**Kick-off: trail-following research quadcopter**

Our robotics laboratory needs a small four-rotor aircraft that follows forest trails by camera. We will build about ten a year ourselves, each for one research project. Students fly, crash and repair them, so a propeller must be changeable in the field within five minutes, with hand tools.

**Fixed equipment**
- Battery: our three-cell packs, 11.1 V, 1,350 mAh, 70 x 38 x 21 mm, 95 g, with XT60 plugs.
- Computer: our 83 x 48 mm board, 5 V, 2 A with its USB devices.
- Two cameras on 33 x 35 mm boards, 16 g each. One looks down through a 130° lens, and nothing on the craft may enter that view. One looks forward, and no rotor blade may appear in its picture from the horizon down.

**Targets**
- Inside a 500 mm square with the rotors turning, and no more than 120 mm high, for narrow trails and our transport boxes.
- No more than 550 g ready to fly.
- Ten minutes of hover, drawing no more than 70 W.
- Burst thrust of at least 1.5 times the weight, down to the end of the pack.
- A hard landing puts 20 N upward on one foot. Nothing may break.
- The motion sensors must be shielded from the shaking of the drives.
- A switch on the craft and a radio command must each cut the power to all four rotors.

**Environment:** woodland, 0 to 35 °C, damp air, dust and leaf litter. We don't fly in rain.

**Cost:** aim for EUR 2,500 a craft in parts and work, including any tooling spread over the first year's ten.

Processes and suppliers are open.

## Design

**Ten minutes from 15 Wh**

The pack holds 1.35 Ah x 11.1 V = 15 Wh. If I use 80% of it, 70 W lasts 10.3 minutes, so the power limit and the endurance are one requirement. The electronics take 2.25 A at 5 V, about 11 W. The rest must lift the craft.

I expect 460 g with both cameras, or 1.1 N a rotor. The power to hover falls as the disc grows, so I want large, slow propellers. A moulded, balanced 200 mm propeller is sold as a spare part in both hands. I estimate that it needs 0.017 N m at 3,600 rpm for 1.1 N, which is 6.4 W. The simple alternative is a 125 mm propeller straight on a fast motor. Its ideal power is 200/125 = 1.6 times as high. Even without gear losses that adds about 13 W of shaft power over four rotors, and more at the battery, so hover drops below nine minutes.

With the rotors 252 mm apart, neighbouring discs clear each other by 52 mm and the swept square is about 453 mm.

**Small motors, slow rotors**

For continuous flight I want 1.7 N a rotor, which takes 0.026 N m at 4,400 rpm. The small inrunner that I choose, 12 mm across and 14.3 g, gives 14.5 W at 41,400 rpm, or 3.3 mN m. Direct drive would need eight times that torque. An 8-tooth pinion and a 69-tooth gear give 8.625 to 1. At 92% efficiency the rotor gets 3.3 x 8.625 x 0.92 = 26 mN m, just what it needs. The controller's 2.5 A limit allows 39 mN m for seconds, up to 4,400 rpm. A burst of 1.9 N takes 31 mN m at 4,750 rpm.

The low pack is the worst case. At 10.2 V, less about 1.2 V in the winding, 4,500 rpm/V gives some 40,000 rpm, or 4,650 at the rotor and about 1.8 N. Four rotors then lift 1.6 times the weight.

The pinion has only 0.55 mm of metal between bore and tooth root, so it is steel, bonded on a flat of the motor shaft. The gear is nylon, which is light and runs dry. Damp air swells it, so I cut it deep: 0.25 mm at tips and roots and 0.16 mm of backlash. The peak tooth force is 0.039/0.01725 = 2.3 N.

The propeller's two pegs drop into sockets in the gear and carry the torque. The 2 mm steel shaft only guides, and carries thrust from an E-clip at the top to a head under the lower bearing. To change a propeller, one takes off one clip.

**Arms that survive one foot**

The landing load acts 165 mm from the centre. At the mouth of the central cross, 42 mm out, the lever is 123 mm and the moment 2.5 N m. In a carbon tube of 6 x 4 mm (section modulus 17 mm³) that is 145 MPa, and a roll-wrapped tube stands 400 MPa or more. A one-piece nylon frame would save eight glue joints, but a solid 6 mm nylon arm would see 116 MPa, more than twice its strength. So in the frame nylon goes only where the shape is complicated: the cross and the four motor pods.

Each pod holds its bearings, motor, controller board and leg. A mould at some EUR 5,000 would add EUR 500 to each craft, so pods and cross are powder printed. That also allows hollow pods with 1.3 mm walls. Printed holes aren't accurate enough for gears, so bearing seats and motor pilot are reamed in one jig, which sets the 19.25 mm centres. Wedges in the drilled tube sockets fit notches in the tube ends and hold every rotor axis upright while the glue cures.

**Keeping the shaking from the sensors**

I could float the autopilot alone, but its 16-pin header would bridge any soft mount. Instead the whole stack floats: battery, boards and cameras hang on four posts, and the cross is squeezed between two foam pads inside them. I estimate 7 N/mm for the pair. With about 270 g of stack on 190 g of frame, the natural frequency is √(7000/0.11)/2π = 40 Hz. The motors turn at over 500 Hz and are well filtered, and the blades' 120 Hz falls to about an eighth. The rotors' own 60 Hz is hardly reduced, so I rely on balanced propellers.

**Where the pack and the cameras go**

The motors hang below the arms, so the legs already leave a space in the middle, and the pack goes there. On top it would add 21 mm to a craft that is about 111 mm high at its aerial, and on the same legs break the height limit. A printed plate carries the pack between two end stops, and above it come the adapter board, autopilot and computer.

The downward camera sits 42 mm left of centre, beside the pack, with its lens almost as low as the pack. From its glass the feet lie 81° off the axis, the pack's edge 76° and its guard 68°, against the lens's 65°. The forward camera is at the plate's nose, 38 mm above the ground. Blades come into its picture only from about 14° above the axis.

The plate, computer deck, camera mount, lens guard and sensor bracket are filament printed in PETG, the cheapest way to ten of each. The gears, pinions and shafts are cut from bar, and the heat sink from block, again without tooling.

**Wires through the arms**

Each motor has plus, ground and a thin three-core control lead. They run through its tube into the cross, leave by two ports, and end in two shared plugs on the adapter board. A 15 A fuse protects the pack and 3 A each motor. Two transistors in series feed all four drives, and each conducts only while the stop switch is closed and the autopilot holds its arming line high. A radio kill command drops that line.

**Assembly and repair**

Posts and lower pad go on the battery plate. The frame is built separately: bearings, controllers and motors into the pods, leads threaded, then tubes glued with the pod tops on a flat plate, which has holes for the pinions and screw heads. It is laid on the pad, the upper pad and adapter board close it in, and the other boards follow upward. Cameras, gears, shafts and propellers come next, and the battery last.

The price of this layout is arm repair: a broken tube means cutting glue and threading leads again.

**Check against the brief**

- 500 mm square: met, 453 mm. Height 120 mm: met, about 111 mm.
- 550 g: met by estimate, 460 g.
- 70 W and ten minutes: four motors at 1.2 A and the electronics make about 6 A, or 67 W. Not shown yet: the margin is under a minute and rests on my estimate of the propeller's torque, which must be measured before release.
- Thrust 1.5 times weight: 1.6 on a low pack by calculation, but without the voltage lost in leads and bridges. That loss is to be worked out, and the thrust to be tested.
- 20 N on one foot: the tube holds; leg, glue and cross are to be tested.
- Downward view: to be tested. The guard leaves 3° if the rays start at the base of the glass, and hardly any if they start 0.5 mm deeper in the lens.
- Forward view: met by calculation up to 9.5° of lean in any direction; missed beyond that, as a blade can then dip below the horizon. Seen from the lens, the farthest blade tip is 240 mm away and 40 mm higher, and atan(40/240) = 9.5°. From the first trail flight on, the autopilot therefore limits pitch and bank together to 8° of lean. That leaves tan 8° = 0.14 of the weight for speeding up, braking and wind, at some cost in speed. A gust can still tip the craft further for a moment, so the limit is to be tested in flight.
- Sensor shielding: open, as the foam takes only a fifth off the rotors' 60 Hz. Softer pads or a limit on imbalance must be worked out, then tested.
- Both power cuts and the five-minute propeller change: to be tested. With a single transistor that fails closed, neither cut would work, so each cut opens two in series. A sound one hides a failed one, so a lamp across each glows only while that one is open. Before each flight, with the craft armed and the rotors at rest, each cut in turn must light both lamps.
- Damp and dust: missed. The gear has room to swell, but gears and plugs are open, so litter in the mesh is a risk. A jammed rotor brings the craft down, so each mesh needs a cover. Its room under the blades is to be worked out, and it must be tested with litter, which the gear's open teeth can still carry in. Against damp, the boards need lacquer and the plugs contact grease.
- 0 to 35 °C: not shown. I still have to work out the pack's voltage and capacity in the cold, and the heat of motors and computer at 35 °C.
- Cost: not costed; parts, work and jigs must be priced against the EUR 2,500 before release. Printing without moulds, bought propellers and small catalogue motors serve it.

Ground clearance sets the length of the legs. In a hard landing the stack's share of the 20 N, about 12 N, moves the foam 12/7 = 1.7 mm, and the arm bends by some 20 x 123³/(3 x 100,000 x 51) = 2.4 mm. On legs 10 mm shorter the pack would ride 4 mm up and its straps 2.6 mm, so the straps would touch the ground and the pack might too. A crushed lithium pack can burn, so the legs put the straps 12.6 mm up against 1.7 + 2.4 = 4.1 mm of travel. Such legs bend more, and packs still need a look after every hard landing.

Not yet in the model that follows:
- Mesh covers: no release without them.
- The stop switch and its lamps: they belong at the adapter board's left edge, which is drawn bare, so their exact places within reach and sight must be fixed.

design.py (build123d, millimetres) builds the pieces and their assembly, and ends with product, the parts list, where each made piece names the folder of its shop programs. Its other words: bodies: what moves as one, the first standing still; joins: how the copies of a body hold; joints: a tree, each at 0 in the pose drawn; couples: gears, screws, belts and cables; cables: drawn only; order: each copy with the way it comes from, and how far; show: about six seconds of the product at work; in_place: wound, tied or threaded where it sits; yearly: how many are made in a year; spec: the ratings, loads, sizes and flows of such a product; drives: what moves each axis; balances: it walks, flies, swims or balances. Part 1 of 2:

FILE: design.py
"""Trail-following research quadcopter: four geared rotors on a carbon cross, and a foam-mounted stack of boards. Forward is +y."""

import math

from build123d import *


# Axes
ROTOR_PITCH = 252
ARM = ROTOR_PITCH / math.sqrt(2)
ARM_ANGLES = (135, 45, -45, -135)  # front left, front right, rear right, rear left
ROTOR_SENSES = (-1, 1, -1, 1)  # clockwise from above is -1
BLADE_ANGLES = (-20, -10, -45, 45)
TUBE_Z, TUBE_D, TUBE_BORE, TUBE_LENGTH = 51.5, 6, 4, 124
GLUE_BORE, LEAD_BORE = 6.1, 3.8  # the sockets, drilled to size, and the leads' way on from them, which keeps them off the carbon's edge
KEY_WIDTH, KEY_LENGTH, KEY_FLANK, KEY_GAP = 2.6, 2.2, 20, 0.3  # each tube's end is notched, and bears only on the flanks of its socket's two wedges

# Gear stage, 8.625 to 1
MODULE, PINION_TEETH, GEAR_TEETH, PRESSURE_ANGLE = 0.5, 8, 69, 20
SHIFT, PINION_BACKLASH = 0.35, 0.02
GEAR_SHIFT, GEAR_BACKLASH = -0.6, 0.05  # hobbed deep, with room at flanks, tips and roots for the nylon to swell
RATIO = GEAR_TEETH / PINION_TEETH
CENTRES = MODULE * (PINION_TEETH + GEAR_TEETH) / 2
PINION_Z, PINION_WIDTH, PINION_CHAMFER = 61, 5, 0.15
PINION_OD = MODULE * (PINION_TEETH + 2 + 2 * SHIFT)
GEAR_OD = MODULE * (GEAR_TEETH + 2 + 2 * GEAR_SHIFT)
GEAR_Z, GEAR_WIDTH, GEAR_TOP = 62.5, 3, 5
GEAR_RIM_BORE, GEAR_SPOKE, GEAR_RING, GEAR_WINDOW_R = 29, 3, 1.6, 1.6
GEAR_HUB_D, GEAR_HUB_LENGTH, GEAR_BAR_WIDTH, GEAR_SOCKET_D, GEAR_CHAMFER = 7, 2.5, 7.6, 4.7, 0.3
SPIGOT_D, SPIGOT_LENGTH = 3, 0.6  # bears on the inner ring only
GEAR_BORE = 2.03  # reamed; the gear slides on the rotor shaft
PINION_BORE, PINION_FLAT, PINION_PLAY = 2, 0.75, 0.025  # a D on the motor's 2 mm shaft, bonded; the flat from the axis

# Rotor shaft and its bearings (MR52, 2 x 5 x 2.5)
SHAFT_D, SHAFT_LENGTH, SHAFT_HEAD_D, SHAFT_HEAD_HEIGHT, SHAFT_CHAMFER = 1.995, 35, 2.8, 2, 0.3  # ground to 2 g5: it is pushed through its bearings by hand
CLIP_GROOVE_D, CLIP_GROOVE_WIDTH, CLIP_OD, CLIP_THICKNESS = 1.5, 0.5, 4, 0.4  # DIN 6799, size 1.5
BEARING_BORE, BEARING_OD, BEARING_WIDTH, BEARING_RACE_D, BALL_D, BEARING_PLAY = 2, 5, 2.5, 3.2, 0.8, 0.06
BEARING_SEAT_D, BEARING_SHOULDER_D = 4.97, 4

# Propeller, from the top of its hub
PROP_Z, PROP_HUB_D, PROP_BORE, PROP_BRIDGE, PROP_WEB = 81.5, 4.4, 2.03, 3.4, (1.4, 5)
PROP_HUB_LENGTH = PROP_Z - GEAR_Z - GEAR_TOP
PEG_RADIUS, PEG_D, PEG_ENTRY = 10, 4.5, 4
GEAR_WINDOWS = ((0, PEG_RADIUS - GEAR_RING / 2), (PEG_RADIUS + GEAR_RING / 2, GEAR_RIM_BORE / 2))  # radii, inside and outside the ring
BLADE_CAMBER, BLADE_EDGE = 0.07, 0.4  # hover: 1.1 N and 0.017 N m at 3600 rpm; for good: 1.7 N and 0.026 N m at 4400; in bursts: 1.9 N and 0.031 N m at 4750
BLADE = (  # radius, leading edge ahead of and under the hub's top, chord, angle, thickness
    (10.5, 1.8, 0.9, 4.0, 22, 2.8),
    (14, 3.4, 1.0, 11.5, 30, 2.8),
    (19, 5.2, 0.9, 20.0, 30, 2.3),
    (25, 6.4, 0.8, 25.5, 28, 1.8),
    (32, 6.8, 0.7, 27.5, 26, 1.5),
    (42, 6.7, 0.5, 25.5, 24, 1.4),
    (55, 6.3, 0.3, 21.0, 22, 1.3),
    (70, 5.8, 0.1, 17.0, 19, 1.2),
    (83, 5.3, 0.0, 14.8, 17, 1.1),
    (92, 4.8, 0.0, 13.6, 16, 1.0),
    (97, 3.0, 0.3, 11.4, 15, 1.0),
    (100, -1.0, 1.0, 6.0, 15, 0.9),
)

# Pod: x runs inboard from the rotor shaft, z from the sole of the foot
POD_BOTTOM, POD_TOP, POD_WALL, POD_DECK = 48.5, 60, 1.3, 1.5
END_FLOAT = 0.4  # under the E-clip, for the scatter of pod and propeller
CLIP_GROOVE_Z = PROP_Z + END_FLOAT - POD_BOTTOM
POD_NOSE_R, POD_SHOULDER, POD_SHOULDER_R, POD_END = 4.4, (22.5, 13.6), 12, (51.5, 4.4)
POD_SLOPE = ((24.5, POD_TOP), (46, 53))
POD_RIB, POD_RIB_HEIGHT = 0.9, 1.4
POD_SOCKET_D, POD_TUBE_STOP = 8.4, 39.5
POD_KEEL_BOTTOM, POD_WEB_BOTTOM, POD_ARCH = 46.5, 45, (35, 1.5)
POD_WINDOW = ((6, 3.4), (12, 5.6))
POD_TRUSS = (((27, 5), (27, -5), (32, 0)), ((27.5, 8.4), (33.5, 1.8), (39, 5)), ((27.5, -8.4), (33.5, -1.8), (39, -5)), ((35.2, 0), (38.6, 2.2), (38.6, -2.2)))
LEG_TOP_X, LEG_HEEL_X, LEG_WIDTH, LEG_THICKNESS, LEG_SPLAY = 35.5, 20, 7, 2.7, 2.73
FOOT_X, FOOT_R, FOOT_HEIGHT = 13, 9, 4
POD_POSTS, POD_POST_D, POD_PILOT_D, POD_PILOT_DEPTH = ((3.6, -4.1), (38, 5.3), (38, -5.3)), 3.6, 1.35, 5.5

# Motor and its board
MOTOR_D, MOTOR_Z, MOTOR_LENGTH, MOTOR_NOSE_D = 12, 28.5, 30, 5.5
FACE_SCREW_D, FACE_SCREW_RADIUS, FACE_SCREW_DEPTH, FACE_SCREW_CLEARANCE = 1.6, 4.6, 3.5, 1.9  # three M1.6 in the motor's face
MOTOR_LUG_ANGLES, MOTOR_LUG_RADIUS, MOTOR_LUG_GAP = (-28, 0, 28), 7.7, 0.8  # phase terminals, clear under the board
MOTOR_PIN_D, MOTOR_PIN_LENGTH, MOTOR_PIN_HOLE_D = 0.7, 2.8, 1  # their pins stand through plated holes, so that only the motor's face seats
MOTOR_PLAY, MOTOR_PILOT_D = 0.4, 5.53  # the can is free; the nose sits in a pilot that is reamed with the bearing seats and sets the gears' centres
MOTOR_BOARD_Z, MOTOR_BOARD_THICKNESS, MOTOR_BOARD_HOLE_D = 42, 1, 2
MOTOR_BOARD_OUTLINE = ((1, -6.7), (7, -6.7), (18.5, -11.4), (24.6, -11.4), (24.6, -7.7), (51, -7.7), (51, 7.7), (24.6, 7.7), (24.6, 11.4), (18.5, 11.4), (2.4, 5.2), (2.4, -1.2), (1, -2.4))
MOTOR_SOCKET_X = 43.5

# Cross
CROSS_REACH, CROSS_TIP_WIDTH, CROSS_FLARE, CROSS_WAIST_R, CROSS_HEIGHT, CROSS_EDGE_R = 42, 9, 8, 22, 8, 2.4
CROSS_FLANGE, CROSS_FLANGE_HEIGHT = 1.4, 1.2
CROSS_ROOM_D, CROSS_SKIN, CROSS_PORT = 23, 2, (12, 3.6)
CROSS_NOTCH = (7, 3.6)
CROSS_PEGS, CROSS_PEG_D, CROSS_PEG_LENGTH = ((0, 12), (0, -12)), 7.5, 3  # in the lower pad, over the plate's windows
TUBE_START = ARM - POD_TUBE_STOP - TUBE_LENGTH

# Stack, from the battery up
BATTERY_SIZE, BATTERY_X, BATTERY_Z = (38, 70, 21), -1.5, 14  # its straps stay off the ground when foam and arms give 4.1 mm in a hard landing
STRAP_WIDTH, STRAP_THICKNESS, STRAP_Y = 10, 1.4, 28
PLATE_Z, PLATE_HEIGHT, PLATE_FLOOR, PLATE_RIB = 35, 6, 2, 2
PLATE_TOP = PLATE_Z + PLATE_HEIGHT
STOP_WIDTH, STOP_HEIGHT, STOP_PLAY, STOP_X = 26, 6, 0.5, -6  # at both ends of the battery, beside its leads
STOP_Y = BATTERY_SIZE[1] / 2 + STOP_PLAY
PLATE_WINGS, PLATE_TONGUE = (111, 47), (-STOP_Y - PLATE_RIB, 45)
POST_PITCH, POST_LENGTH, POST_AF = (70, 36), 20, 5.5
PAD_SIZE, PAD_CORNER, LOWER_PAD, UPPER_PAD = (POST_PITCH[0] - POST_AF, 45), 3, 10, 8
PAD_SHOULDER = 1.7  # lies against the posts' slanted flats
STACK_BOARD_THICKNESS, BOARD_THICKNESS, M3_CLEARANCE = 1.2, 1.6, 3.2
ADAPTER_Z, ADAPTER_ENDS, ADAPTER_WIDTH = PLATE_TOP + POST_LENGTH, (-40, 46), 48
PAD_GAP_Z = (PLATE_TOP + LOWER_PAD + ADAPTER_Z - UPPER_PAD) / 2
ADAPTER_TOP = ADAPTER_Z + STACK_BOARD_THICKNESS
BATTERY_PADS, BATTERY_PAD_HOLE = ((-35.5, -8.5), (-35.5, -2.5)), 2.6
STACK_PITCH, SPACER_D, SPACER_LENGTH = 30, 5.5, 7
SPACER_SPIGOT_D, SPACER_HOLE_D = 4.2, 4.4  # soldered in, flush underneath: nothing hard stands in the foam over the cross
AUTOPILOT_SIZE, AUTOPILOT_Z = (50, 38), ADAPTER_TOP + SPACER_LENGTH
STACK_HEADER_X, STACK_HEADER_ROWS = 21.5, 8  # 2 mm pitch
DECK_Z, DECK_THICKNESS, DECK_POST, DECK_POST_HEIGHT = AUTOPILOT_Z + STACK_BOARD_THICKNESS, 4, 7.5, 5
COMPUTER_SIZE, COMPUTER_X, COMPUTER_Z = (83, 48), 4, DECK_Z + DECK_THICKNESS + DECK_POST_HEIGHT
COMPUTER_TOP = COMPUTER_Z + BOARD_THICKNESS
COMPUTER_HOLES = ((-38, 20.5), (38, 20.5), (38, -20.5))
CHIP_HEIGHT, SOCKET_HEIGHT = 1.7, 13.5
SINK_AT, SINK_SIZE, SINK_BASE, SINK_HEIGHT = (-7.5, -2.5), (41, 40), 2.5, 9.5
FIN, FIN_GAP, FIN_COUNT, FIN_DIPS = 0.9, 1.5, 8, (2, 1)  # fins each side of the middle aisle; the nearest two are lower
FIN_XS = [SINK_SIZE[0] / 2 - FIN / 2 - k * (FIN + FIN_GAP) for k in reversed(range(FIN_COUNT))]
NETWORK_X, NEAR_USB_X, FAR_USB_XS = 30, 17.5, (16.5, 25.3, 34.1)
RECEIVER_SIZE, RECEIVER_AT, RECEIVER_TAPE, RECEIVER_CAP = (30, 22, 11), (29.5, -12), 1, 2.5

# Cameras: 33 x 35 boards with M12 x 0.5 lenses; x and y from the lens axis
CAMERA_SIZE, CAMERA_OFFSET, CAMERA_HOLE_PITCH = (33, 35), 3.5, (28, 30)
CAMERA_HOLES = [(CAMERA_OFFSET + i * CAMERA_HOLE_PITCH[0] / 2, j * CAMERA_HOLE_PITCH[1] / 2) for i in (-1, 1) for j in (-1, 1)]
LENS_D, LENS_LENGTH = 14, 15.5
DOWN_CAMERA_X, DOWN_CAMERA_Z = -42, 34
MOUNT_WALL, MOUNT_RAIL, MOUNT_FOOT, MOUNT_SCREW_PITCH, MOUNT_SCREW_Y = 2, (4.8, 4), (8.5, 4.6), 20, 40.5
FRONT_CAMERA_Y, FRONT_CAMERA_Z = PLATE_TONGUE[1] + MOUNT_WALL + MOUNT_RAIL[1] + BOARD_THICKNESS, 38  # the blades pass 14 degrees and more above its axis
GUARD_PAD, GUARD_DEPTH, GUARD_RING = 2.6, 17, (7.6, 10, 2.4)
BRACKET_X, BRACKET_SIZE, BRACKET_DEPTH, BRACKET_SCREW_XS = 41, (27, 22), 15.5, (-10, 10)
BOSS_D, PILOT_D, SCREW_CLEARANCE = 5, 1.8, 2.5  # for 2.2 mm thread-forming screws

# Wire-to-board connectors: the socket's length along the wires, width and height, and how far the plug stands out
MOTOR_CONNECTOR = (7, 12.4, 4.6, 1.4)  # 5 poles, 2 mm
CONTROL_CONNECTOR = (4.5, 16.5, 3.6, 1.6)  # 12 poles, 1.25 mm, PicoBlade; a solder tab at each end holds it to the board
RADIO_CONNECTOR = (4.5, 8.5, 3.6, 1.6)  # 5 poles, 1.25 mm, PicoBlade, with the same tabs
POWER_CONNECTOR = (6.5, 11.5, 6, 3)  # 2 x 4 poles, 2 mm
SERIAL_CONNECTOR = (12, 11.6, 4, 5)  # 4 poles, 2.54 mm
SUPPLY_CONNECTOR = (5.5, 6, 4.5, 1.6)  # 2 poles, 2 mm
HEADER_CONNECTOR = (6, 20, 5.6, 5.5)  # the computer's 8-pole header
CAMERA_CONNECTOR = (4.5, 9, 3.2, 1.6)  # 6 poles, 1.25 mm
SOCKET_WALL, PLUG_GRIP, MOTOR_LATCH = 0.6, 0.03, (6, 3.6, 1, 0.6)  # the latch's length, width, thickness and lift
XT60_ENDS, XT60_POLE, XT60_CUP, SLEEVE_D, SLEEVE_LENGTH = (9, -16), 3.6, (3.8, 3), 4.6, 6
CONTROL_X, RADIO_X, POWER_Y, SERIAL_Y, SUPPLY_AT = 4, 26, 7.5, -7.5, (30, 4)
HEADER_AT, INLET_AT = (-33.5, -7), (42.3, -10)

RED, BLACK, WHITE, YELLOW, GREY = "#e0281e plastic", "#181a22 plastic", "white plastic", "#f0d030 plastic", "#4a5470 plastic"

UP = (Align.CENTER, Align.CENTER, Align.MIN)
DOWN = (Align.CENTER, Align.CENTER, Align.MAX)
ALONG = (Align.MIN, Align.CENTER, Align.MIN)
POST_SPOTS = [(i * POST_PITCH[0] / 2, j * POST_PITCH[1] / 2) for i in (-1, 1) for j in (-1, 1)]
STACK_SPOTS = [(i * STACK_PITCH / 2, j * STACK_PITCH / 2) for i in (-1, 1) for j in (-1, 1)]


def polar(radius, angle):
    return radius * math.cos(math.radians(angle)), radius * math.sin(math.radians(angle))


FACE_SCREW_SPOTS = [polar(FACE_SCREW_RADIUS, a) for a in (-60, 60, 180)]
MOTOR_PIN_SPOTS = [(CENTRES + x, y) for x, y in (polar(MOTOR_LUG_RADIUS, a) for a in MOTOR_LUG_ANGLES)]


def toothed(teeth, shift, backlash):
    """The outline of an involute wheel, with a tooth on +x."""
    pitch_r, pressure = MODULE * teeth / 2, math.radians(PRESSURE_ANGLE)
    base_r, tip_r, root_r = pitch_r * math.cos(pressure), pitch_r + MODULE * (1 + shift), pitch_r - MODULE * (1.25 - shift)
    thickness = MODULE * (math.pi / 2 + 2 * shift * math.tan(pressure)) - backlash

    def half_angle(r):
        roll = math.acos(min(base_r / r, 1))
        return math.degrees(thickness / (2 * pitch_r) + math.tan(pressure) - pressure - math.tan(roll) + roll)

    start_r = max(base_r, root_r)
    radii = (start_r, (start_r + tip_r) / 2, tip_r)
    step = 360 / teeth
    with BuildLine(mode=Mode.PRIVATE) as tooth:
        for side in (-1, 1):
            ThreePointArc(*[polar(r, side * half_angle(r)) for r in radii])
            if root_r < start_r:
                Line(*[polar(r, side * half_angle(r)) for r in (root_r, start_r)])
        Line(polar(tip_r, -half_angle(tip_r)), polar(tip_r, half_angle(tip_r)))
        Line(polar(root_r, half_angle(root_r)), polar(root_r, step - half_angle(root_r)))
    return Face(Wire([edge.rotate(Axis.Z, k * step) for k in range(teeth) for edge in tooth.edges()]))


# ---- Frame


def wedge(length):
    """Lies level across a tube's end at x = 0, and narrows into the tube."""
    half = lambda x: KEY_WIDTH / 2 - x * math.tan(math.radians(KEY_FLANK))
    with BuildPart(mode=Mode.PRIVATE) as key:
        with BuildSketch(Plane.XZ):
            Polygon(*[(x, side * half(x)) for x, side in ((-1, -1), (length, -1), (length, 1), (-1, 1))], align=None)
        extrude(amount=TUBE_D, both=True)
    return key.part


def tube_socket(depth, behind):
    """The room for a tube that ends at x = 0: a bore with a lead-in, less the two wedges that clock the tube, and the leads' way behind it."""
    with BuildPart(mode=Mode.PRIVATE) as room:
        with BuildSketch():
            Polygon((-KEY_GAP, 0), (depth, 0), (depth, GLUE_BORE / 2 + 0.3), (depth - 0.4, GLUE_BORE / 2), (-KEY_GAP, GLUE_BORE / 2), align=None)
        revolve(axis=Axis.X)
        add(wedge(KEY_LENGTH), mode=Mode.SUBTRACT)
        with BuildSketch(Plane.YZ.offset(-behind)):
            Circle(LEAD_BORE / 2)
        extrude(amount=behind + depth)
    return room.part


def pod_plan(grow=0.0):
    """The pod from above: a kite with a round nose."""
    (shoulder_x, shoulder_y), (end_x, end_y) = POD_SHOULDER, POD_END
    touch = polar(POD_NOSE_R, math.degrees(math.atan2(shoulder_y, shoulder_x) + math.acos(POD_NOSE_R / math.hypot(*POD_SHOULDER))))
    with BuildSketch(mode=Mode.PRIVATE) as plan:
        with BuildLine():
            Polyline(touch, POD_SHOULDER, POD_END, (end_x, -end_y), (shoulder_x, -shoulder_y), (touch[0], -touch[1]))
            ThreePointArc(touch, (-POD_NOSE_R, 0), (touch[0], -touch[1]))
        make_face()
        fillet(plan.vertices().group_by(Axis.X)[1], POD_SHOULDER_R)
        if grow:
            offset(amount=grow, kind=Kind.INTERSECTION)
            with Locations((end_x, 0)):
                Rectangle(5, 30, align=(Align.MIN, Align.CENTER), mode=Mode.SUBTRACT)
    return plan.sketch


def pod_side(bottom, drop=0.0):
    """The pod from the side: level round the motor, sloping down to the tube."""
    (crest_x, top), (foot_x, low) = POD_SLOPE
    with BuildSketch(Plane.XZ, mode=Mode.PRIVATE) as side:
        Polygon((-10, bottom), (60, bottom), (60, low - drop), (foot_x, low - drop), (crest_x, top - drop), (-10, top - drop), align=None)
    return side.sketch


def pod_leg():
    """Two raked struts that meet in a horseshoe foot."""
    rake = (LEG_TOP_X - LEG_HEEL_X) / POD_BOTTOM
    front = lambda z: LEG_HEEL_X - LEG_WIDTH + rake * z
    top = TUBE_Z - POD_RIB_HEIGHT / 2
    with BuildPart(mode=Mode.PRIVATE) as leg:
        for radius, mode in ((FOOT_R, Mode.ADD), (FOOT_R - LEG_THICKNESS, Mode.SUBTRACT)):
            with BuildSketch():
                SlotCenterPoint((FOOT_X + 25, 0), (FOOT_X, 0), 2 * radius)
            with BuildSketch(Plane.XY.offset(top)):
                SlotCenterPoint((FOOT_X + 25, 0), (FOOT_X, 0), 2 * (radius + top * math.tan(math.radians(LEG_SPLAY))))
            loft(mode=mode)
        with BuildSketch(Plane.XZ) as side:
            Polygon((0, 0), (LEG_HEEL_X, 0), (front(top) + LEG_WIDTH, top), (front(top) - 4, top), (front(top) - 4, POD_BOTTOM), (front(POD_BOTTOM), POD_BOTTOM), (front(FOOT_HEIGHT), FOOT_HEIGHT), (0, FOOT_HEIGHT), align=None)
            fillet([v for v in side.vertices() if 1 < v.X and v.Y < FOOT_HEIGHT + 1], 3.5)
            fillet([v for v in side.vertices() if abs(v.X - front(POD_BOTTOM)) < 0.01], 2)
        extrude(amount=15, both=True, mode=Mode.INTERSECT)
        fillet([e for e in leg.edges() if e.center().Z < POD_BOTTOM - 3 and len([f for f in leg.faces() if e in f.edges() and abs(f.normal_at().Y) < 0.01 and f.center().X > FOOT_X - 3 or e in f.edges() and abs(f.normal_at().Z) > 0.9]) == 1], 0.6)
    return leg.part


def make_pod():
    """Motor pod with its leg."""
    end_x = POD_END[0]
    with BuildPart() as pod:
        with BuildSketch(Plane.XY.offset(POD_BOTTOM)):
            add(pod_plan())
        extrude(amount=POD_TOP - POD_BOTTOM)
        extrude(pod_side(0), amount=20, both=True, mode=Mode.INTERSECT)
        fillet([e for e in pod.edges() if e.bounding_box().min.Z > TUBE_Z and abs(e.center().Y) + (e.center().X < 0) > 0.5], 0.6)
        with BuildSketch(Plane.XY.offset(TUBE_Z)):  # stiffening rib all round
            add(pod_plan(POD_RIB))
        extrude(amount=POD_RIB_HEIGHT / 2, both=True)
        with BuildSketch(Plane.XY.offset(POD_WEB_BOTTOM)):  # webs behind the struts
            add(pod_plan())
            with Locations(((LEG_TOP_X - 3 + POD_TUBE_STOP) / 2, 0)):
                Rectangle(POD_TUBE_STOP - LEG_TOP_X + 3, 30, mode=Mode.INTERSECT)
        extrude(amount=POD_BOTTOM - POD_WEB_BOTTOM)
        with BuildSketch(Plane.XZ):  # arched between strut and post
            with Locations((POD_ARCH[0], POD_WEB_BOTTOM)):
                Circle(POD_ARCH[1])
        extrude(amount=15, both=True, mode=Mode.SUBTRACT)
        with BuildPart(mode=Mode.SUBTRACT):  # hollow from below
            with BuildSketch(Plane.XY.offset(POD_WEB_BOTTOM)):
                add(pod_plan(-POD_WALL))
                with Locations((POD_TUBE_STOP - 1, 0)):
                    Rectangle(20, 30, align=(Align.MIN, Align.CENTER), mode=Mode.SUBTRACT)
                Circle(POD_NOSE_R - 0.2, mode=Mode.SUBTRACT)
            extrude(amount=POD_TOP - POD_WEB_BOTTOM)
            extrude(pod_side(0, POD_DECK), amount=20, both=True, mode=Mode.INTERSECT)
        with Locations((POD_TUBE_STOP - 1, 0, POD_WEB_BOTTOM)):  # way out for the motor lead
            Box(3, 6, POD_KEEL_BOTTOM - POD_WEB_BOTTOM, align=UP, mode=Mode.SUBTRACT)
        add(pod_leg())
        with BuildSketch(Plane.YZ.offset(POD_TUBE_STOP - POD_WALL)):  # tube socket and its keel
            with Locations((0, TUBE_Z)):
                Circle(POD_SOCKET_D / 2)
                Rectangle(POD_SOCKET_D - 2, TUBE_Z - POD_KEEL_BOTTOM, align=(Align.CENTER, Align.MAX))
        extrude(amount=end_x - POD_TUBE_STOP + POD_WALL)
        with Locations((POD_TUBE_STOP, 0, TUBE_Z)):
            add(tube_socket(end_x - POD_TUBE_STOP, 2), mode=Mode.SUBTRACT)
        with Locations((CENTRES, 0, POD_TOP - POD_DECK)):  # motor sleeve
            Cylinder(MOTOR_D / 2 + POD_WALL, 6, align=DOWN)
            Cylinder((MOTOR_D + MOTOR_PLAY) / 2, 6, align=DOWN, mode=Mode.SUBTRACT)
            Cylinder(MOTOR_PILOT_D / 2, 3, align=UP, mode=Mode.SUBTRACT)
            Cone(MOTOR_PILOT_D / 2 + 0.3, MOTOR_PILOT_D / 2, 0.3, align=UP, mode=Mode.SUBTRACT)
            with Locations(*FACE_SCREW_SPOTS):
                Cylinder(FACE_SCREW_CLEARANCE / 2, 3, align=UP, mode=Mode.SUBTRACT)
        with BuildSketch(Plane.XY.offset(POD_TOP)) as windows:
            (near_x, near_y), (far_x, far_y) = POD_WINDOW
            Polygon((near_x, -near_y), (far_x, -far_y), (far_x, far_y), (near_x, near_y), align=None)
            for corners in POD_TRUSS:
                with BuildLine():
                    Polyline(*corners, close=True)
                make_face()
            fillet(windows.vertices(), 0.4)
        extrude(amount=POD_SLOPE[1][1] - POD_TOP, mode=Mode.SUBTRACT)
        board_top = MOTOR_BOARD_Z + MOTOR_BOARD_THICKNESS
        with Locations(*[(x, y, board_top) for x, y in POD_POSTS]):
            Cylinder(POD_POST_D / 2, TUBE_Z - board_top, align=UP)
            Cylinder(POD_PILOT_D / 2, POD_PILOT_DEPTH, align=UP, mode=Mode.SUBTRACT)
        with BuildSketch(Plane.XZ):  # bearing seats, each with a lead-in and a shoulder
            seat, shoulder, lead = BEARING_SEAT_D / 2, BEARING_SHOULDER_D / 2, 0.3
            Polygon((0, POD_BOTTOM), (seat + lead, POD_BOTTOM), (seat, POD_BOTTOM + lead), (seat, POD_BOTTOM + BEARING_WIDTH), (shoulder, POD_BOTTOM + BEARING_WIDTH), (shoulder, POD_TOP - BEARING_WIDTH), (seat, POD_TOP - BEARING_WIDTH), (seat, POD_TOP - lead), (seat + lead, POD_TOP), (0, POD_TOP), align=None)
        revolve(axis=Axis.Z, mode=Mode.SUBTRACT)
    return pod.part


def cross_plan(grow=0.0):
    """Four flared arms on the diagonals, joined by hollow curves."""
    half = CROSS_TIP_WIDTH / 2 + grow
    tip_x, tip_y = (CROSS_REACH + half) / math.sqrt(2), (CROSS_REACH - half) / math.sqrt(2)
    waist = tip_x - tip_y / math.tan(math.radians(45 + CROSS_FLARE))
    quarter = (Vector(waist, 0), Vector(tip_x, tip_y), Vector(tip_y, tip_x))
    with BuildSketch(mode=Mode.PRIVATE) as plan:
        Polygon(*[p.rotate(Axis.Z, a) for a in (0, 90, 180, 270) for p in quarter], align=None)
        fillet([v for v in plan.vertices() if math.hypot(v.X, v.Y) < waist + 0.1], CROSS_WAIST_R - grow)
    return plan.sketch


def make_cross():
    """Central joint of the four tubes, which reach almost to its middle; the motor leads gather there and leave by two ports."""
    with BuildPart() as cross:
        extrude(cross_plan(), amount=CROSS_HEIGHT / 2, both=True)
        fillet([e for e in cross.edges() if abs(e.center().Z) > 1 and math.hypot(e.center().X, e.center().Y) < CROSS_REACH - 1], CROSS_EDGE_R)
        extrude(cross_plan(CROSS_FLANGE), amount=CROSS_FLANGE_HEIGHT / 2, both=True)
        Cylinder(CROSS_ROOM_D / 2, CROSS_HEIGHT - 2 * CROSS_SKIN, mode=Mode.SUBTRACT)
        with PolarLocations(TUBE_START, 4, start_angle=45):
            add(tube_socket(CROSS_REACH - TUBE_START, TUBE_START - CROSS_ROOM_D / 4), mode=Mode.SUBTRACT)
        for port in (Plane.XZ, Plane.YZ):
            with BuildSketch(port):
                RectangleRounded(*CROSS_PORT, 1.2)
            extrude(amount=CROSS_REACH, mode=Mode.SUBTRACT)
        with BuildSketch():  # underneath: windows for threading the leads, and a notch at each tip
            with PolarLocations(7.5, 4, start_angle=45):
                SlotOverall(7, 4)
            with PolarLocations(CROSS_REACH, 4, start_angle=45):
                SlotOverall(2 * CROSS_NOTCH[0], CROSS_NOTCH[1])
        extrude(amount=-CROSS_HEIGHT, mode=Mode.SUBTRACT)
        with Locations(*[(x, y, -CROSS_HEIGHT / 2) for x, y in CROSS_PEGS]):
            Cylinder(CROSS_PEG_D / 2, CROSS_PEG_LENGTH, align=DOWN)
        chamfer(cross.edges().group_by(Axis.Z)[0], 0.8)
    return cross.part


def make_arm_tube():
    """Its two notches lie in one plane, and stand the pod upright to the cross."""
    with BuildPart() as tube:
        with BuildSketch(Plane.YZ):
            Circle(TUBE_D / 2)
            Circle(TUBE_BORE / 2, mode=Mode.SUBTRACT)
        extrude(amount=TUBE_LENGTH)
        with Locations(Pos(0, 0, 0), Pos(TUBE_LENGTH, 0, 0) * Rot(0, 0, 180)):
            add(wedge(KEY_LENGTH + KEY_GAP), mode=Mode.SUBTRACT)
    return tube.part


def make_tape(length, lead_d=0.0):
    """Tape wound round an arm, and over a lead that lies on top of it."""
    with BuildPart() as tape:
        with BuildSketch(Plane.YZ) as turn:
            Circle(TUBE_D / 2 + 0.3)
            if lead_d:
                with Locations((0, TUBE_D / 2 + lead_d / 2 + 0.1)):
                    Circle(lead_d / 2 + 0.4)
                    Circle(lead_d / 2 + 0.1, mode=Mode.SUBTRACT)
            Circle(TUBE_D / 2, mode=Mode.SUBTRACT)
        extrude(amount=length / 2, both=True)
    return tape.part


# ---- Drive


def make_pinion():
    mouth_r = PINION_BORE / 2 + PINION_CHAMFER
    with BuildPart() as pinion:
        extrude(toothed(PINION_TEETH, SHIFT, PINION_BACKLASH), amount=PINION_WIDTH, dir=(0, 0, 1))
        with BuildSketch():
            Circle(PINION_BORE / 2)
            with Locations((PINION_FLAT, 0)):
                Rectangle(PINION_BORE, PINION_BORE, align=(Align.MIN, Align.CENTER), mode=Mode.SUBTRACT)
        extrude(amount=PINION_WIDTH, mode=Mode.SUBTRACT)
        with Locations(Pos(0, 0, 0), Pos(0, 0, PINION_WIDTH) * Rot(180, 0, 0)):  # lead-ins
            Cone(mouth_r, 0, mouth_r, align=UP, mode=Mode.SUBTRACT)
    return pinion.part


def gear_windows():
    """The openings between the spokes. A ring runs through them under the pegs, so that the propeller seats only in its sockets."""
    (_, ring_inside), (ring_outside, rim) = GEAR_WINDOWS
    with BuildSketch(mode=Mode.PRIVATE) as windows:
        Circle(rim)
        Circle(ring_outside, mode=Mode.SUBTRACT)
        Circle(ring_inside)
        Rectangle(GEAR_RIM_BORE, GEAR_BAR_WIDTH, mode=Mode.SUBTRACT)
        Rectangle(GEAR_SPOKE, GEAR_RIM_BORE, mode=Mode.SUBTRACT)
        fillet(windows.vertices(), GEAR_WINDOW_R)
    return windows.sketch


def make_main_gear():
    """Spoked wheel with a raised bar, whose two sockets take the propeller's pegs."""
    with BuildPart() as gear:
        extrude(toothed(GEAR_TEETH, GEAR_SHIFT, GEAR_BACKLASH), amount=GEAR_WIDTH, dir=(0, 0, 1))
        extrude(gear_windows(), amount=GEAR_WIDTH, mode=Mode.SUBTRACT)
        with BuildSketch(Plane.XY.offset(GEAR_WIDTH)):
            SlotCenterToCenter(2 * PEG_RADIUS, GEAR_HUB_D)
        extrude(amount=GEAR_TOP - GEAR_WIDTH)
        Cylinder(GEAR_HUB_D / 2, GEAR_HUB_LENGTH - SPIGOT_LENGTH, align=DOWN)
        Cylinder(SPIGOT_D / 2, GEAR_HUB_LENGTH, align=DOWN)
        Cylinder(GEAR_BORE / 2, 3 * GEAR_TOP, mode=Mode.SUBTRACT)
        with Locations((PEG_RADIUS, 0), (-PEG_RADIUS, 0)):
            Cylinder(GEAR_SOCKET_D / 2, GEAR_TOP, align=UP, mode=Mode.SUBTRACT)
        chamfer([e for e in gear.edges().filter_by(GeomType.CIRCLE).group_by(Axis.Z)[-1] if e.is_closed], GEAR_CHAMFER)
    return gear.part


def make_rotor_shaft():
    """Headed below, with the E-clip's groove at the top; z = 0 is the head's shoulder."""
    with BuildPart() as shaft:
        Cylinder(SHAFT_D / 2, SHAFT_LENGTH, align=UP)
        Cylinder(SHAFT_HEAD_D / 2, SHAFT_HEAD_HEIGHT, align=DOWN)
        chamfer(shaft.edges().sort_by(Axis.Z)[-1], SHAFT_CHAMFER)
        with BuildSketch(Plane.XY.offset(CLIP_GROOVE_Z)):
            Circle(SHAFT_D)
            Circle(CLIP_GROOVE_D / 2, mode=Mode.SUBTRACT)
        extrude(amount=CLIP_GROOVE_WIDTH, mode=Mode.SUBTRACT)
    return shaft.part


def blade_section(sense, radius, ahead, under, chord, angle, thickness):
    """A thin cambered aerofoil across the blade."""
    along = Vector(0, -sense * math.cos(math.radians(angle)), -math.sin(math.radians(angle)))
    up = Vector(0, -sense * math.sin(math.radians(angle)), math.cos(math.radians(angle)))
    nose = Vector(radius, sense * ahead, -under - BLADE_EDGE / 2)
    stations = ((0, 0, 0), (0.15, 0.6, 0.85), (0.4, 1, 1), (0.7, 0.75, 0.6), (1, 0, 0))  # part of the chord, of the camber and of the swell
    back, face = ([nose + along * (chord * s) + up * (BLADE_CAMBER * chord * c + side * (BLADE_EDGE + (thickness - BLADE_EDGE) * t) / 2) for s, c, t in stations] for side in (1, -1))
    steps = [s for s, _, _ in stations]
    return Face(Wire([Edge.make_spline(back, parameters=steps), Edge.make_line(back[-1], face[-1]), Edge.make_spline(face, parameters=steps).reversed(), Edge.make_three_point_arc(face[0], nose - along * (0.4 * BLADE_EDGE), back[0])]))


def propeller(sense):
    with BuildPart(mode=Mode.PRIVATE) as blade:
        loft([blade_section(sense, *row) for row in BLADE])
    with BuildPart() as prop:
        with BuildSketch():
            SlotCenterToCenter(2 * PEG_RADIUS, PEG_D + 0.5)
        extrude(amount=-PROP_BRIDGE)
        fillet(prop.edges().group_by(Axis.Z)[-1], 0.8)
        Box(2 * PEG_RADIUS, *PROP_WEB, align=DOWN)
        Cylinder(PROP_HUB_D / 2, PROP_HUB_LENGTH, align=DOWN)
        with Locations((PEG_RADIUS, 0, -PROP_BRIDGE), (-PEG_RADIUS, 0, -PROP_BRIDGE)):
            Cylinder(PEG_D / 2, PROP_HUB_LENGTH + PEG_ENTRY - PROP_BRIDGE, align=DOWN)
        chamfer(prop.edges().group_by(Axis.Z)[0], 0.5)
        with PolarLocations(0, 2):
            add(blade.part)
        Cylinder(PROP_BORE / 2, PROP_HUB_LENGTH, align=DOWN, mode=Mode.SUBTRACT)
    return prop.part


def make_clockwise_propeller():
    return propeller(-1)


def make_anticlockwise_propeller():
    return propeller(1)


def make_ring(outer_d, inner_d, height):
    with BuildPart() as ring:
        Cylinder(outer_d / 2, height, align=UP)
        Cylinder(inner_d / 2, height, align=UP, mode=Mode.SUBTRACT)
    return ring.part


def make_bearing_inner_ring():
    with BuildPart() as ring:
        add(make_ring(BEARING_RACE_D, BEARING_BORE, BEARING_WIDTH))
        with Locations((0, 0, BEARING_WIDTH / 2)):
            Torus(BEARING_RACE_D / 2, BALL_D / 2)
    return ring.part


def make_bearing_outer_ring():
    """With its shields, and the raceway that keeps the balls."""
    with BuildPart() as ring:
        add(make_ring(BEARING_OD, BEARING_RACE_D + BEARING_PLAY, BEARING_WIDTH))
        with Locations((0, 0, BEARING_WIDTH / 2)):
            Torus(BEARING_RACE_D / 2, (BALL_D + BEARING_PLAY) / 2, mode=Mode.SUBTRACT)
    return ring.part


def make_e_clip():
    with BuildPart() as clip:
        with BuildSketch():
            Circle(CLIP_OD / 2)
            Circle(CLIP_GROOVE_D / 2, mode=Mode.SUBTRACT)
            Polygon((0, -0.6), (CLIP_OD / 2, -0.9), (CLIP_OD / 2, 0.9), (0, 0.6), align=None, mode=Mode.SUBTRACT)
        extrude(amount=CLIP_THICKNESS)
    return clip.part


def make_motor_stator():
    """The can, with a centring nose, three tapped holes and three phase lugs with upright pins; z = 0 is its face."""
    lug_top = MOTOR_BOARD_Z - MOTOR_LUG_GAP - MOTOR_Z - MOTOR_LENGTH
    with BuildPart() as stator:
        Cylinder(MOTOR_D / 2, MOTOR_LENGTH, align=DOWN)
        chamfer(stator.edges().filter_by(GeomType.CIRCLE), 0.3)
        with Locations(*FACE_SCREW_SPOTS):
            Cylinder(FACE_SCREW_D / 2, FACE_SCREW_DEPTH, align=DOWN, mode=Mode.SUBTRACT)
        Cylinder(MOTOR_NOSE_D / 2, POD_DECK, align=UP)
        with Locations(*[Pos(0, 0, lug_top) * Rot(0, 0, a) * Pos(MOTOR_LUG_RADIUS, 0) for a in MOTOR_LUG_ANGLES]):
            Cylinder(MOTOR_PIN_D / 2, MOTOR_PIN_LENGTH, align=UP)
            with Locations((-0.8, 0)):
                Box(2.8, 1.4, 0.5, align=DOWN)
        with Locations((0, 0, POD_DECK)):
            Cylinder(PINION_BORE / 2 + 0.02, MOTOR_LENGTH + POD_DECK, align=DOWN, mode=Mode.SUBTRACT)
        with Locations((0, 0, -MOTOR_LENGTH / 2)):
            Cylinder(2.7, MOTOR_LENGTH - 9.9, mode=Mode.SUBTRACT)  # air gap round the magnet
    return stator.part


def make_motor_rotor():
    with BuildPart() as rotor:
        with Locations((0, 0, -MOTOR_LENGTH)):
            Cylinder((PINION_BORE - PINION_PLAY) / 2, PINION_Z + PINION_WIDTH - MOTOR_Z, align=UP)
        chamfer(rotor.edges().sort_by(Axis.Z)[-1], 0.2)
        with Locations((PINION_FLAT - PINION_PLAY / 2, 0, PINION_Z - MOTOR_Z - MOTOR_LENGTH)):  # the flat
            Box(PINION_BORE, PINION_BORE, PINION_WIDTH, align=ALONG, mode=Mode.SUBTRACT)
        with Locations((0, 0, -MOTOR_LENGTH / 2)):
            Cylinder(2.5, MOTOR_LENGTH - 10)  # magnet
    return rotor.part


# ---- Circuit boards


def make_motor_board():
    """Sensorless speed controller; the motor stands through it. x and y as in the pod."""
    with BuildPart() as board:
        with BuildSketch() as outline:
            Polygon(*MOTOR_BOARD_OUTLINE, align=None)
            fillet(outline.vertices(), 1)
            with Locations((CENTRES, 0)):
                Circle((MOTOR_D + MOTOR_PLAY) / 2, mode=Mode.SUBTRACT)
            with Locations(*POD_POSTS):
                Circle(MOTOR_BOARD_HOLE_D / 2, mode=Mode.SUBTRACT)
            with Locations(*MOTOR_PIN_SPOTS):
                Circle(MOTOR_PIN_HOLE_D / 2, mode=Mode.SUBTRACT)
        extrude(amount=MOTOR_BOARD_THICKNESS)
    return board.part


def make_adapter_board():
    """Switches, fuses and spreads the motors' current, makes 5 V, and joins the autopilot to the motors, radio and computer."""
    with BuildPart() as board:
        with BuildSketch():
            with Locations((sum(ADAPTER_ENDS) / 2, 0)):
                RectangleRounded(ADAPTER_ENDS[1] - ADAPTER_ENDS[0], ADAPTER_WIDTH, 3)
            with Locations(*POST_SPOTS):
                Circle(M3_CLEARANCE / 2, mode=Mode.SUBTRACT)
            with Locations(*STACK_SPOTS):
                Circle(SPACER_HOLE_D / 2, mode=Mode.SUBTRACT)
            with Locations(*BATTERY_PADS):
                Circle(BATTERY_PAD_HOLE / 2, mode=Mode.SUBTRACT)
        extrude(amount=STACK_BOARD_THICKNESS)
    return board.part


def make_autopilot_board():
    """Controller, gyroscopes, accelerometers, compass and barometer; M3 holes on a 30 mm square."""
    with BuildPart() as board:
        with BuildSketch():
            RectangleRounded(*AUTOPILOT_SIZE, 2)
            with Locations(*STACK_SPOTS):
                Circle(M3_CLEARANCE / 2, mode=Mode.SUBTRACT)
        extrude(amount=STACK_BOARD_THICKNESS)
    return board.part


# ---- Stack


def make_battery_plate():
    """Ribbed underneath: the battery is strapped to its tongue between two stops, and its wings carry the posts, the downward camera and the bracket."""
    width, under = BATTERY_SIZE[0], PLATE_HEIGHT - PLATE_FLOOR
    camera_spots = [(DOWN_CAMERA_X + x, y) for x, y in CAMERA_HOLES]
    bracket_spots = [(BRACKET_X + x, 0) for x in BRACKET_SCREW_XS]
    with BuildPart() as plate:
        with BuildSketch() as plan:
            Rectangle(*PLATE_WINGS)
            with Locations((BATTERY_X, sum(PLATE_TONGUE) / 2)):
                Rectangle(width, PLATE_TONGUE[1] - PLATE_TONGUE[0])
            with Locations((BATTERY_X, PLATE_TONGUE[0])):  # lip that keeps the rear strap on
                Rectangle(width + 4, 4, align=(Align.CENTER, Align.MIN))
            fillet([v for v in plan.vertices() if abs(v.X) > PLATE_WINGS[0] / 2 - 1 or v.Y > PLATE_TONGUE[1] - 1], 2)
        extrude(amount=PLATE_HEIGHT)
        with BuildSketch() as pockets:
            Rectangle(PLATE_WINGS[0] - 2 * PLATE_RIB, PLATE_WINGS[1] - 2 * PLATE_RIB)
            with Locations((BATTERY_X, sum(PLATE_TONGUE) / 2)):
                Rectangle(width - 2 * PLATE_RIB, PLATE_TONGUE[1] - PLATE_TONGUE[0] - 2 * PLATE_RIB)
                with GridLocations(width - PLATE_RIB, 0, 2, 1):
                    Rectangle(PLATE_RIB, 100, mode=Mode.SUBTRACT)
            with Locations((BATTERY_X, 0)):
                with GridLocations(0, PLATE_WINGS[1] - PLATE_RIB, 1, 2):
                    Rectangle(width, PLATE_RIB, mode=Mode.SUBTRACT)
            with Locations((BATTERY_X - width / 2, 0)):
                Rectangle(PLATE_WINGS[0], PLATE_RIB, align=(Align.MIN, Align.CENTER), mode=Mode.SUBTRACT)
        extrude(amount=under, mode=Mode.SUBTRACT)
        with Locations(*[(STOP_X, side * (STOP_Y + PLATE_RIB / 2), -STOP_HEIGHT) for side in (-1, 1)]):
            Box(STOP_WIDTH, PLATE_RIB, STOP_HEIGHT + under, align=UP)
        chamfer([e for e in plate.edges().group_by(Axis.Z)[0] if abs(e.center().Y) < STOP_Y + 0.1], 0.8)
        with BuildSketch():  # lightening windows
            with Locations((BATTERY_X, 11), (BATTERY_X, -11)):
                RectangleRounded(24, 13, 3)
            with Locations((DOWN_CAMERA_X + CAMERA_OFFSET, 0)):
                RectangleRounded(20, 18, 3)
        extrude(amount=PLATE_HEIGHT, mode=Mode.SUBTRACT)
        with Locations((DOWN_CAMERA_X - 2, PLATE_WINGS[1] / 2, 0)):  # way for the camera's plug
            Box(10, 22, PLATE_HEIGHT, align=UP, mode=Mode.SUBTRACT)
        with Locations((-PLATE_WINGS[0] / 2, 0, 0)):  # room for the camera's board
            Box(2 * PLATE_RIB + 1, CAMERA_SIZE[1] + 1, under, align=UP, mode=Mode.SUBTRACT)
        boss = PLATE_TOP - DOWN_CAMERA_Z - BOARD_THICKNESS
        for spots, length in ((camera_spots, boss), (bracket_spots, PLATE_HEIGHT)):
            with Locations(*[(x, y, PLATE_HEIGHT) for x, y in spots]):
                Cylinder(BOSS_D / 2 + 0.2, length, align=DOWN)
                Cylinder(PILOT_D / 2, length, align=DOWN, mode=Mode.SUBTRACT)
        with Locations(*POST_SPOTS):
            Cylinder(M3_CLEARANCE / 2 + 0.1, PLATE_HEIGHT, align=UP, mode=Mode.SUBTRACT)
        with Locations(*[(BATTERY_X + i * MOUNT_SCREW_PITCH / 2, MOUNT_SCREW_Y) for i in (-1, 1)]):
            Cylinder(SCREW_CLEARANCE / 2, PLATE_HEIGHT, align=UP, mode=Mode.SUBTRACT)
    return plate.part


def pad_shoulder():
    """The root and the tip of the shoulder that fits the post at +x, +y."""
    root = (PAD_SIZE[0] / 2, POST_PITCH[1] / 2 - POST_AF / 2 * math.tan(math.radians(30)))
    return root, (root[0] + PAD_SHOULDER, root[1] - PAD_SHOULDER * math.tan(math.radians(30)))


def pad_plan():
    """Fits between the four posts."""
    root, tip = pad_shoulder()
    with BuildSketch(mode=Mode.PRIVATE) as plan:
        RectangleRounded(*PAD_SIZE, PAD_CORNER)
        Polygon(*[(side * x, side * y) for side in (1, -1) for x, y in ((root[0], -root[1]), (tip[0], -tip[1]), tip, root)], align=None)
    return plan.sketch


def make_lower_pad():
    """The two self-adhesive pads squeeze the cross and keep its shaking from the sensors. Polyurethane foam, 8 kPa at 30%: about 7 N/mm together, with 5.5 mm over the cross."""
    with BuildPart() as pad:
        extrude(pad_plan(), amount=LOWER_PAD)
        with Locations(*CROSS_PEGS):
            Cylinder(CROSS_PEG_D / 2, LOWER_PAD, align=UP, mode=Mode.SUBTRACT)
    return pad.part


def make_upper_pad():
    with BuildPart() as pad:
        extrude(pad_plan(), amount=UPPER_PAD)
    return pad.part


def make_computer_deck():
    """A frame on the autopilot's four screws, with three posts for the computer."""
    spots = [(COMPUTER_X + x, y) for x, y in COMPUTER_HOLES]
    with BuildPart() as deck:
        with BuildSketch():
            with Locations((COMPUTER_X, 0)):
                RectangleRounded(COMPUTER_SIZE[0] + 0.5, COMPUTER_SIZE[1] + 0.5, 2)
            with BuildSketch(mode=Mode.SUBTRACT) as window:
                with Locations((COMPUTER_X, 0)):
                    Rectangle(COMPUTER_SIZE[0] - 9, STACK_PITCH - 8)
                Rectangle(STACK_PITCH - 8, COMPUTER_SIZE[1] - 9)
                fillet(window.vertices(), 2)
        extrude(amount=DECK_THICKNESS)
        with BuildSketch(Plane.XY.offset(DECK_THICKNESS)):
            with Locations(*spots):
                RectangleRounded(DECK_POST, DECK_POST, 2)
        extrude(amount=DECK_POST_HEIGHT)
        with Locations(*[(x, y, DECK_THICKNESS + DECK_POST_HEIGHT) for x, y in spots]):
            Hole(2.4 / 2)  # pilot for a 2.9 mm thread-forming screw
        with Locations(*[(x, y, DECK_THICKNESS) for x, y in STACK_SPOTS]):
            Hole(M3_CLEARANCE / 2 + 0.1)
    return deck.part


def make_heat_sink():
    with BuildPart() as sink:
        Box(*SINK_SIZE, SINK_BASE, align=UP)
        for k, x in enumerate(FIN_XS):
            with Locations((x, 0), (-x, 0)):
                Box(FIN, SINK_SIZE[1], SINK_HEIGHT - (FIN_DIPS[k] if k < len(FIN_DIPS) else 0), align=UP)
    return sink.part


def make_lens_guard():
    """Clamps the downward camera's board and rings its lens; z = 0 is the board's face."""
    inner, outer, height = GUARD_RING
    side_y = CAMERA_HOLE_PITCH[1] / 2
    with BuildPart() as guard:
        with BuildSketch(Plane.XY.offset(-GUARD_DEPTH)):
            Circle(outer)
        extrude(amount=height)
        for side in (-1, 1):
            with BuildSketch():
                with Locations((CAMERA_OFFSET, side * side_y)):
                    SlotCenterToCenter(CAMERA_HOLE_PITCH[0], BOSS_D)
            extrude(amount=-GUARD_PAD)
            for z, x, y, size in ((-GUARD_PAD, 0, side_y, (11, 3)), (-GUARD_DEPTH, 0, 7.5, (14, 3))):  # fork
                with BuildSketch(Plane.XY.offset(z)):
                    with Locations((x, side * y)):
                        Rectangle(*size)
            loft()
            for z, x, y in ((-GUARD_PAD, 12.5, side_y), (-GUARD_DEPTH + 0.6, 6.5, 6.8)):  # strut
                with BuildSketch(Plane.XY.offset(z)):
                    with Locations((x, side * y)):
                        Rectangle(2.6, 2.4)
            loft()
        with Locations((0, 0, -GUARD_DEPTH)):
            Cylinder(inner, GUARD_DEPTH, align=UP, mode=Mode.SUBTRACT)
        with BuildSketch(Plane.XZ):  # arches
            with Locations((0, -GUARD_DEPTH)):
                SlotOverall(19, 7, rotation=90)
        extrude(amount=20, both=True, mode=Mode.SUBTRACT)
        with Locations(*CAMERA_HOLES):
            Cylinder(SCREW_CLEARANCE / 2, GUARD_PAD, align=DOWN, mode=Mode.SUBTRACT)
    return guard.part


def make_camera_mount():
    """Hooks over the nose of the battery plate and holds the forward camera level on two rails, below the rotors; it has the camera's x and y"""
    rail_top = MOUNT_WALL + MOUNT_RAIL[1]
    sole = FRONT_CAMERA_Z - PLATE_TOP
    with BuildPart() as mount:
        with BuildSketch(Plane.XZ):
            with Locations((CAMERA_OFFSET, 0)):
                Rectangle(CAMERA_HOLE_PITCH[0], MOUNT_WALL, align=(Align.CENTER, Align.MIN))
                with GridLocations(CAMERA_HOLE_PITCH[0], 0, 2, 1):
                    Rectangle(MOUNT_RAIL[0], rail_top, align=(Align.CENTER, Align.MIN))
            with Locations((sole, 0)):  # foot
                Rectangle(MOUNT_FOOT[1], MOUNT_FOOT[0], align=(Align.MAX, Align.MAX))
        extrude(amount=CAMERA_SIZE[1] / 2, both=True)
        with Locations(*CAMERA_HOLES):
            Cylinder(PILOT_D / 2, rail_top, align=UP, mode=Mode.SUBTRACT)
        with BuildSketch(Plane.YZ.offset(sole)):
            with Locations(*[(i * MOUNT_SCREW_PITCH / 2, MOUNT_SCREW_Y - PLATE_TONGUE[1]) for i in (-1, 1)]):
                Circle(PILOT_D / 2)
        extrude(amount=-MOUNT_FOOT[1], mode=Mode.SUBTRACT)
    return mount.part

def make_sensor_bracket():
    """An empty cradle for a second downward sensor; z = 0 lies against the plate's bosses."""
    length, width = BRACKET_SIZE
    with BuildPart() as bracket:
        with BuildSketch(Plane.XY.offset(-3)):
            RectangleRounded(length, width, 2)
        extrude(amount=-2)
        with BuildSketch(Plane.XZ):
            Polygon((-length / 2 + 2, -4), (-6, -BRACKET_DEPTH), (3, -BRACKET_DEPTH), (4, -BRACKET_DEPTH + 6), (length / 2 - 4.5, -4), align=None)
        extrude(amount=width / 2, both=True)
        with Locations((0, 0, -5)):
            Box(length, width - 4, BRACKET_DEPTH, align=DOWN, mode=Mode.SUBTRACT)
        with Locations((-1.5, 0, -BRACKET_DEPTH)):
            Box(7, width - 1, 2, align=UP)
        with Locations(*[(x, 0) for x in BRACKET_SCREW_XS]):
            Cylinder(BOSS_D / 2 + 0.2, 3, align=DOWN)
            Cylinder(SCREW_CLEARANCE / 2, 5, align=DOWN, mode=Mode.SUBTRACT)
    return bracket.part


# ---- Bought units


def make_screw(d, length, head_d, head_height, pointed=False):
    """Pan head with a cross recess; the origin is under the head."""
    tip_d, tip_length = (0.2 * d, 0.8 * d) if pointed else (0.76 * d, 0.12 * d)
    with BuildPart() as screw:
        Cylinder(head_d / 2, head_height, align=UP)
        fillet(screw.edges().sort_by(Axis.Z)[-1], 0.5 * head_height)
        Cylinder(d / 2, length - tip_length, align=DOWN)
        with Locations((0, 0, -length)):
            Cone(tip_d / 2, d / 2, tip_length, align=UP)
        with BuildSketch(Plane.XY.offset(head_height)):
            Rectangle(0.5 * head_d, 0.12 * head_d)
            Rectangle(0.12 * head_d, 0.5 * head_d)
        extrude(amount=-0.55 * head_height, mode=Mode.SUBTRACT)
    return screw.part


def make_spacer():
    """Threaded M3 right through; z = 0 is the shoulder over its spigot."""
    with BuildPart() as spacer:
        Cylinder(SPACER_D / 2, SPACER_LENGTH, align=UP)
        Cylinder(SPACER_SPIGOT_D / 2, STACK_BOARD_THICKNESS, align=DOWN)
        chamfer([spacer.edges().sort_by(Axis.Z)[k] for k in (0, -1)], 0.3)
        Cylinder(1.5, 2 * SPACER_LENGTH, mode=Mode.SUBTRACT)
    return spacer.part


def make_hexagon(length):
    """A hexagon with an M3 thread through it."""
    with BuildPart() as hexagon:
        Cylinder(0.59 * POST_AF, length, align=UP)
        chamfer(hexagon.edges().filter_by(GeomType.CIRCLE), 0.08 * POST_AF)
        with BuildSketch():
            RegularPolygon(POST_AF / 2, 6, major_radius=False, rotation=30)
        extrude(amount=length, mode=Mode.INTERSECT)
        Cylinder(1.5, length, align=UP, mode=Mode.SUBTRACT)
    return hexagon.part


def make_socket(length, width, height, out):
    """A shrouded socket that lies on z = 0 and opens toward +x, with a keyway in its roof."""
    with BuildPart() as socket:
        Box(length, width, height, align=ALONG)
        with Locations((1, 0, SOCKET_WALL)):
            Box(length, width - 2 * SOCKET_WALL, height - 2 * SOCKET_WALL, align=ALONG, mode=Mode.SUBTRACT)
        with Locations((length / 2, 0, height - SOCKET_WALL)):
            Box(length, width / 3, SOCKET_WALL, align=ALONG, mode=Mode.SUBTRACT)
    return socket.part


def make_plug(length, width, height, out):
    """The keyed crimp housing for that socket, about the same origin."""
    with BuildPart() as plug:
        with Locations((1, 0, SOCKET_WALL)):
            Box(length - 1, width - 2 * SOCKET_WALL + PLUG_GRIP, height - 2 * SOCKET_WALL, align=ALONG)
        with Locations((length / 2, 0, height - SOCKET_WALL)):
            Box(length / 2, width / 3, SOCKET_WALL, align=ALONG)
        with Locations((length, 0, 0.2)):
            Box(out, width - 0.4, height - 0.2, align=ALONG)
    return plug.part


def make_motor_plug():
    """With a thumb latch that lies over its socket's roof."""
    (length, _, height, out), (latch, width, thickness, lift) = MOTOR_CONNECTOR, MOTOR_LATCH
    with BuildPart() as plug:
        add(make_plug(*MOTOR_CONNECTOR))
        with Locations((length, 0, height)):
            Box(out, width, lift, align=ALONG)
        with Locations((length + out - latch, 0, height + lift)):
            Box(latch, width, thickness, align=ALONG)
    return plug.part


def make_stack_socket():
    with BuildPart() as socket:
        Box(4.4, 2 * STACK_HEADER_ROWS + 0.4, SPACER_LENGTH - 2, align=UP)
        with Locations((0, 0, 1)), GridLocations(2, 2, 2, STACK_HEADER_ROWS):
            Box(0.5, 0.5, SPACER_LENGTH, align=UP, mode=Mode.SUBTRACT)
    return socket.part


def make_stack_header():
    with BuildPart() as header:
        Box(4, 2 * STACK_HEADER_ROWS, 2, align=DOWN)
        with GridLocations(2, 2, 2, STACK_HEADER_ROWS):
            Box(0.5, 0.5, SPACER_LENGTH - 1.5, align=DOWN)
    return header.part


def make_computer_board():
    with BuildPart() as board:
        with BuildSketch():
            RectangleRounded(*COMPUTER_SIZE, 3)
            with Locations(*COMPUTER_HOLES):
                Circle(1.55, mode=Mode.SUBTRACT)
        extrude(amount=BOARD_THICKNESS)
        with Locations((SINK_AT[0] - COMPUTER_X, SINK_AT[1], BOARD_THICKNESS)):  # processor
            Box(16, 16, CHIP_HEIGHT, align=UP)
        with Locations((2, -18)):  # audio jack
            Box(6.5, 12, 4.6, align=DOWN)
        with Locations((-24, -14), (-24, 8)):  # memory module and card slot
            Box(18, 14, 2.2, align=DOWN)
        with Locations((NETWORK_X - COMPUTER_X, -21)), GridLocations(3, 0, 5, 1):  # the network socket's pins
            Box(0.9, 0.9, 2.4, align=DOWN)
        with BuildSketch(Plane.XZ.offset(COMPUTER_SIZE[1] / 2)):
            with Locations((2, -2.4)):
                Circle(1.75)
        extrude(amount=-10, mode=Mode.SUBTRACT)
    return board.part


def make_network_socket():
    """RJ45, opening toward -y; the origin is under its mouth."""
    with BuildPart() as socket:
        Box(16, 21, SOCKET_HEIGHT, align=(Align.CENTER, Align.MIN, Align.MIN))
        with Locations((0, 0, 0.6)):
            Box(13, 16, 10.4, align=(Align.CENTER, Align.MIN, Align.MIN), mode=Mode.SUBTRACT)
    return socket.part


def make_network_insert():
    with BuildPart() as insert:
        with Locations((0, 0.4, 0.6)):
            Box(13, 15.6, 10.4, align=(Align.CENTER, Align.MIN, Align.MIN))
        for width, z in ((11.8, 3.4), (6.2, 1.8), (4, 0.9)):  # the plug's body and latch
            with Locations((0, 0, z)):
                Box(width, 14, 10.4 - z, align=(Align.CENTER, Align.MIN, Align.MIN), mode=Mode.SUBTRACT)
    return insert.part


def make_usb_socket():
    """USB-A on edge, opening toward -y."""
    with BuildPart() as socket:
        Box(5.8, 14, SOCKET_HEIGHT, align=(Align.CENTER, Align.MIN, Align.MIN))
        with Locations((0, 0, SOCKET_HEIGHT / 2)):
            Box(4.5, 9, 12, align=(Align.CENTER, Align.MIN, Align.CENTER), mode=Mode.SUBTRACT)
    return socket.part


def make_usb_device(size):
    """A USB-A blade on edge and its body, about the socket's origin."""
    with BuildPart() as device:
        with Locations((0, -1.5, SOCKET_HEIGHT / 2)):
            Box(*size, align=(Align.CENTER, Align.MAX, Align.CENTER))
            fillet(device.edges().filter_by(Axis.Y), 2)
            Box(4.5 + PLUG_GRIP, 10.5, 12, align=(Align.CENTER, Align.MIN, Align.CENTER))
    return device.part


def make_receiver():
    length, width, height = RECEIVER_SIZE
    with BuildPart() as receiver:
        Box(length, width, height, align=UP)
        fillet(receiver.edges(), 1)
        with BuildSketch(Plane.YZ.offset(RECEIVER_CAP - length / 2)):  # seam of the end cap
            with Locations((0, height / 2)):
                Rectangle(width, height)
                RectangleRounded(width - 0.8, height - 0.8, 0.6, mode=Mode.SUBTRACT)
        extrude(amount=0.6, mode=Mode.SUBTRACT)
        with Locations((length / 2 - 4, -width / 2, height / 2)), Locations((0, 0, -2.6), (0, 0, 0), (0, 0, 2.6)):  # grooves over the servo pins
            Box(6, 1, 0.8, mode=Mode.SUBTRACT)
        with Locations((-1, -width / 2, height / 2)):  # window over the lamp and bind button
            Box(7, 1, 4.5, mode=Mode.SUBTRACT)
        with Locations((length / 2, -4, height / 2 - 1)):
            Box(16, 2.6, 7.8, mode=Mode.SUBTRACT)
    return receiver.part


def make_block(size, radius=0.4):
    with BuildPart() as block:
        Box(*size, align=UP)
        fillet(block.edges().filter_by(Axis.Z), radius)
    return block.part


def make_camera_board():
    """The lens looks along +z from the board's face."""
    with BuildPart() as board:
        with BuildSketch():
            with Locations((CAMERA_OFFSET, 0)):
                RectangleRounded(*CAMERA_SIZE, 1.5)
            with Locations(*CAMERA_HOLES):
                Circle(SCREW_CLEARANCE / 2, mode=Mode.SUBTRACT)
        extrude(amount=-BOARD_THICKNESS)
        with Locations((CAMERA_OFFSET, 0, -BOARD_THICKNESS)):
            Box(12, 12, 1.2, align=DOWN)
    return board.part
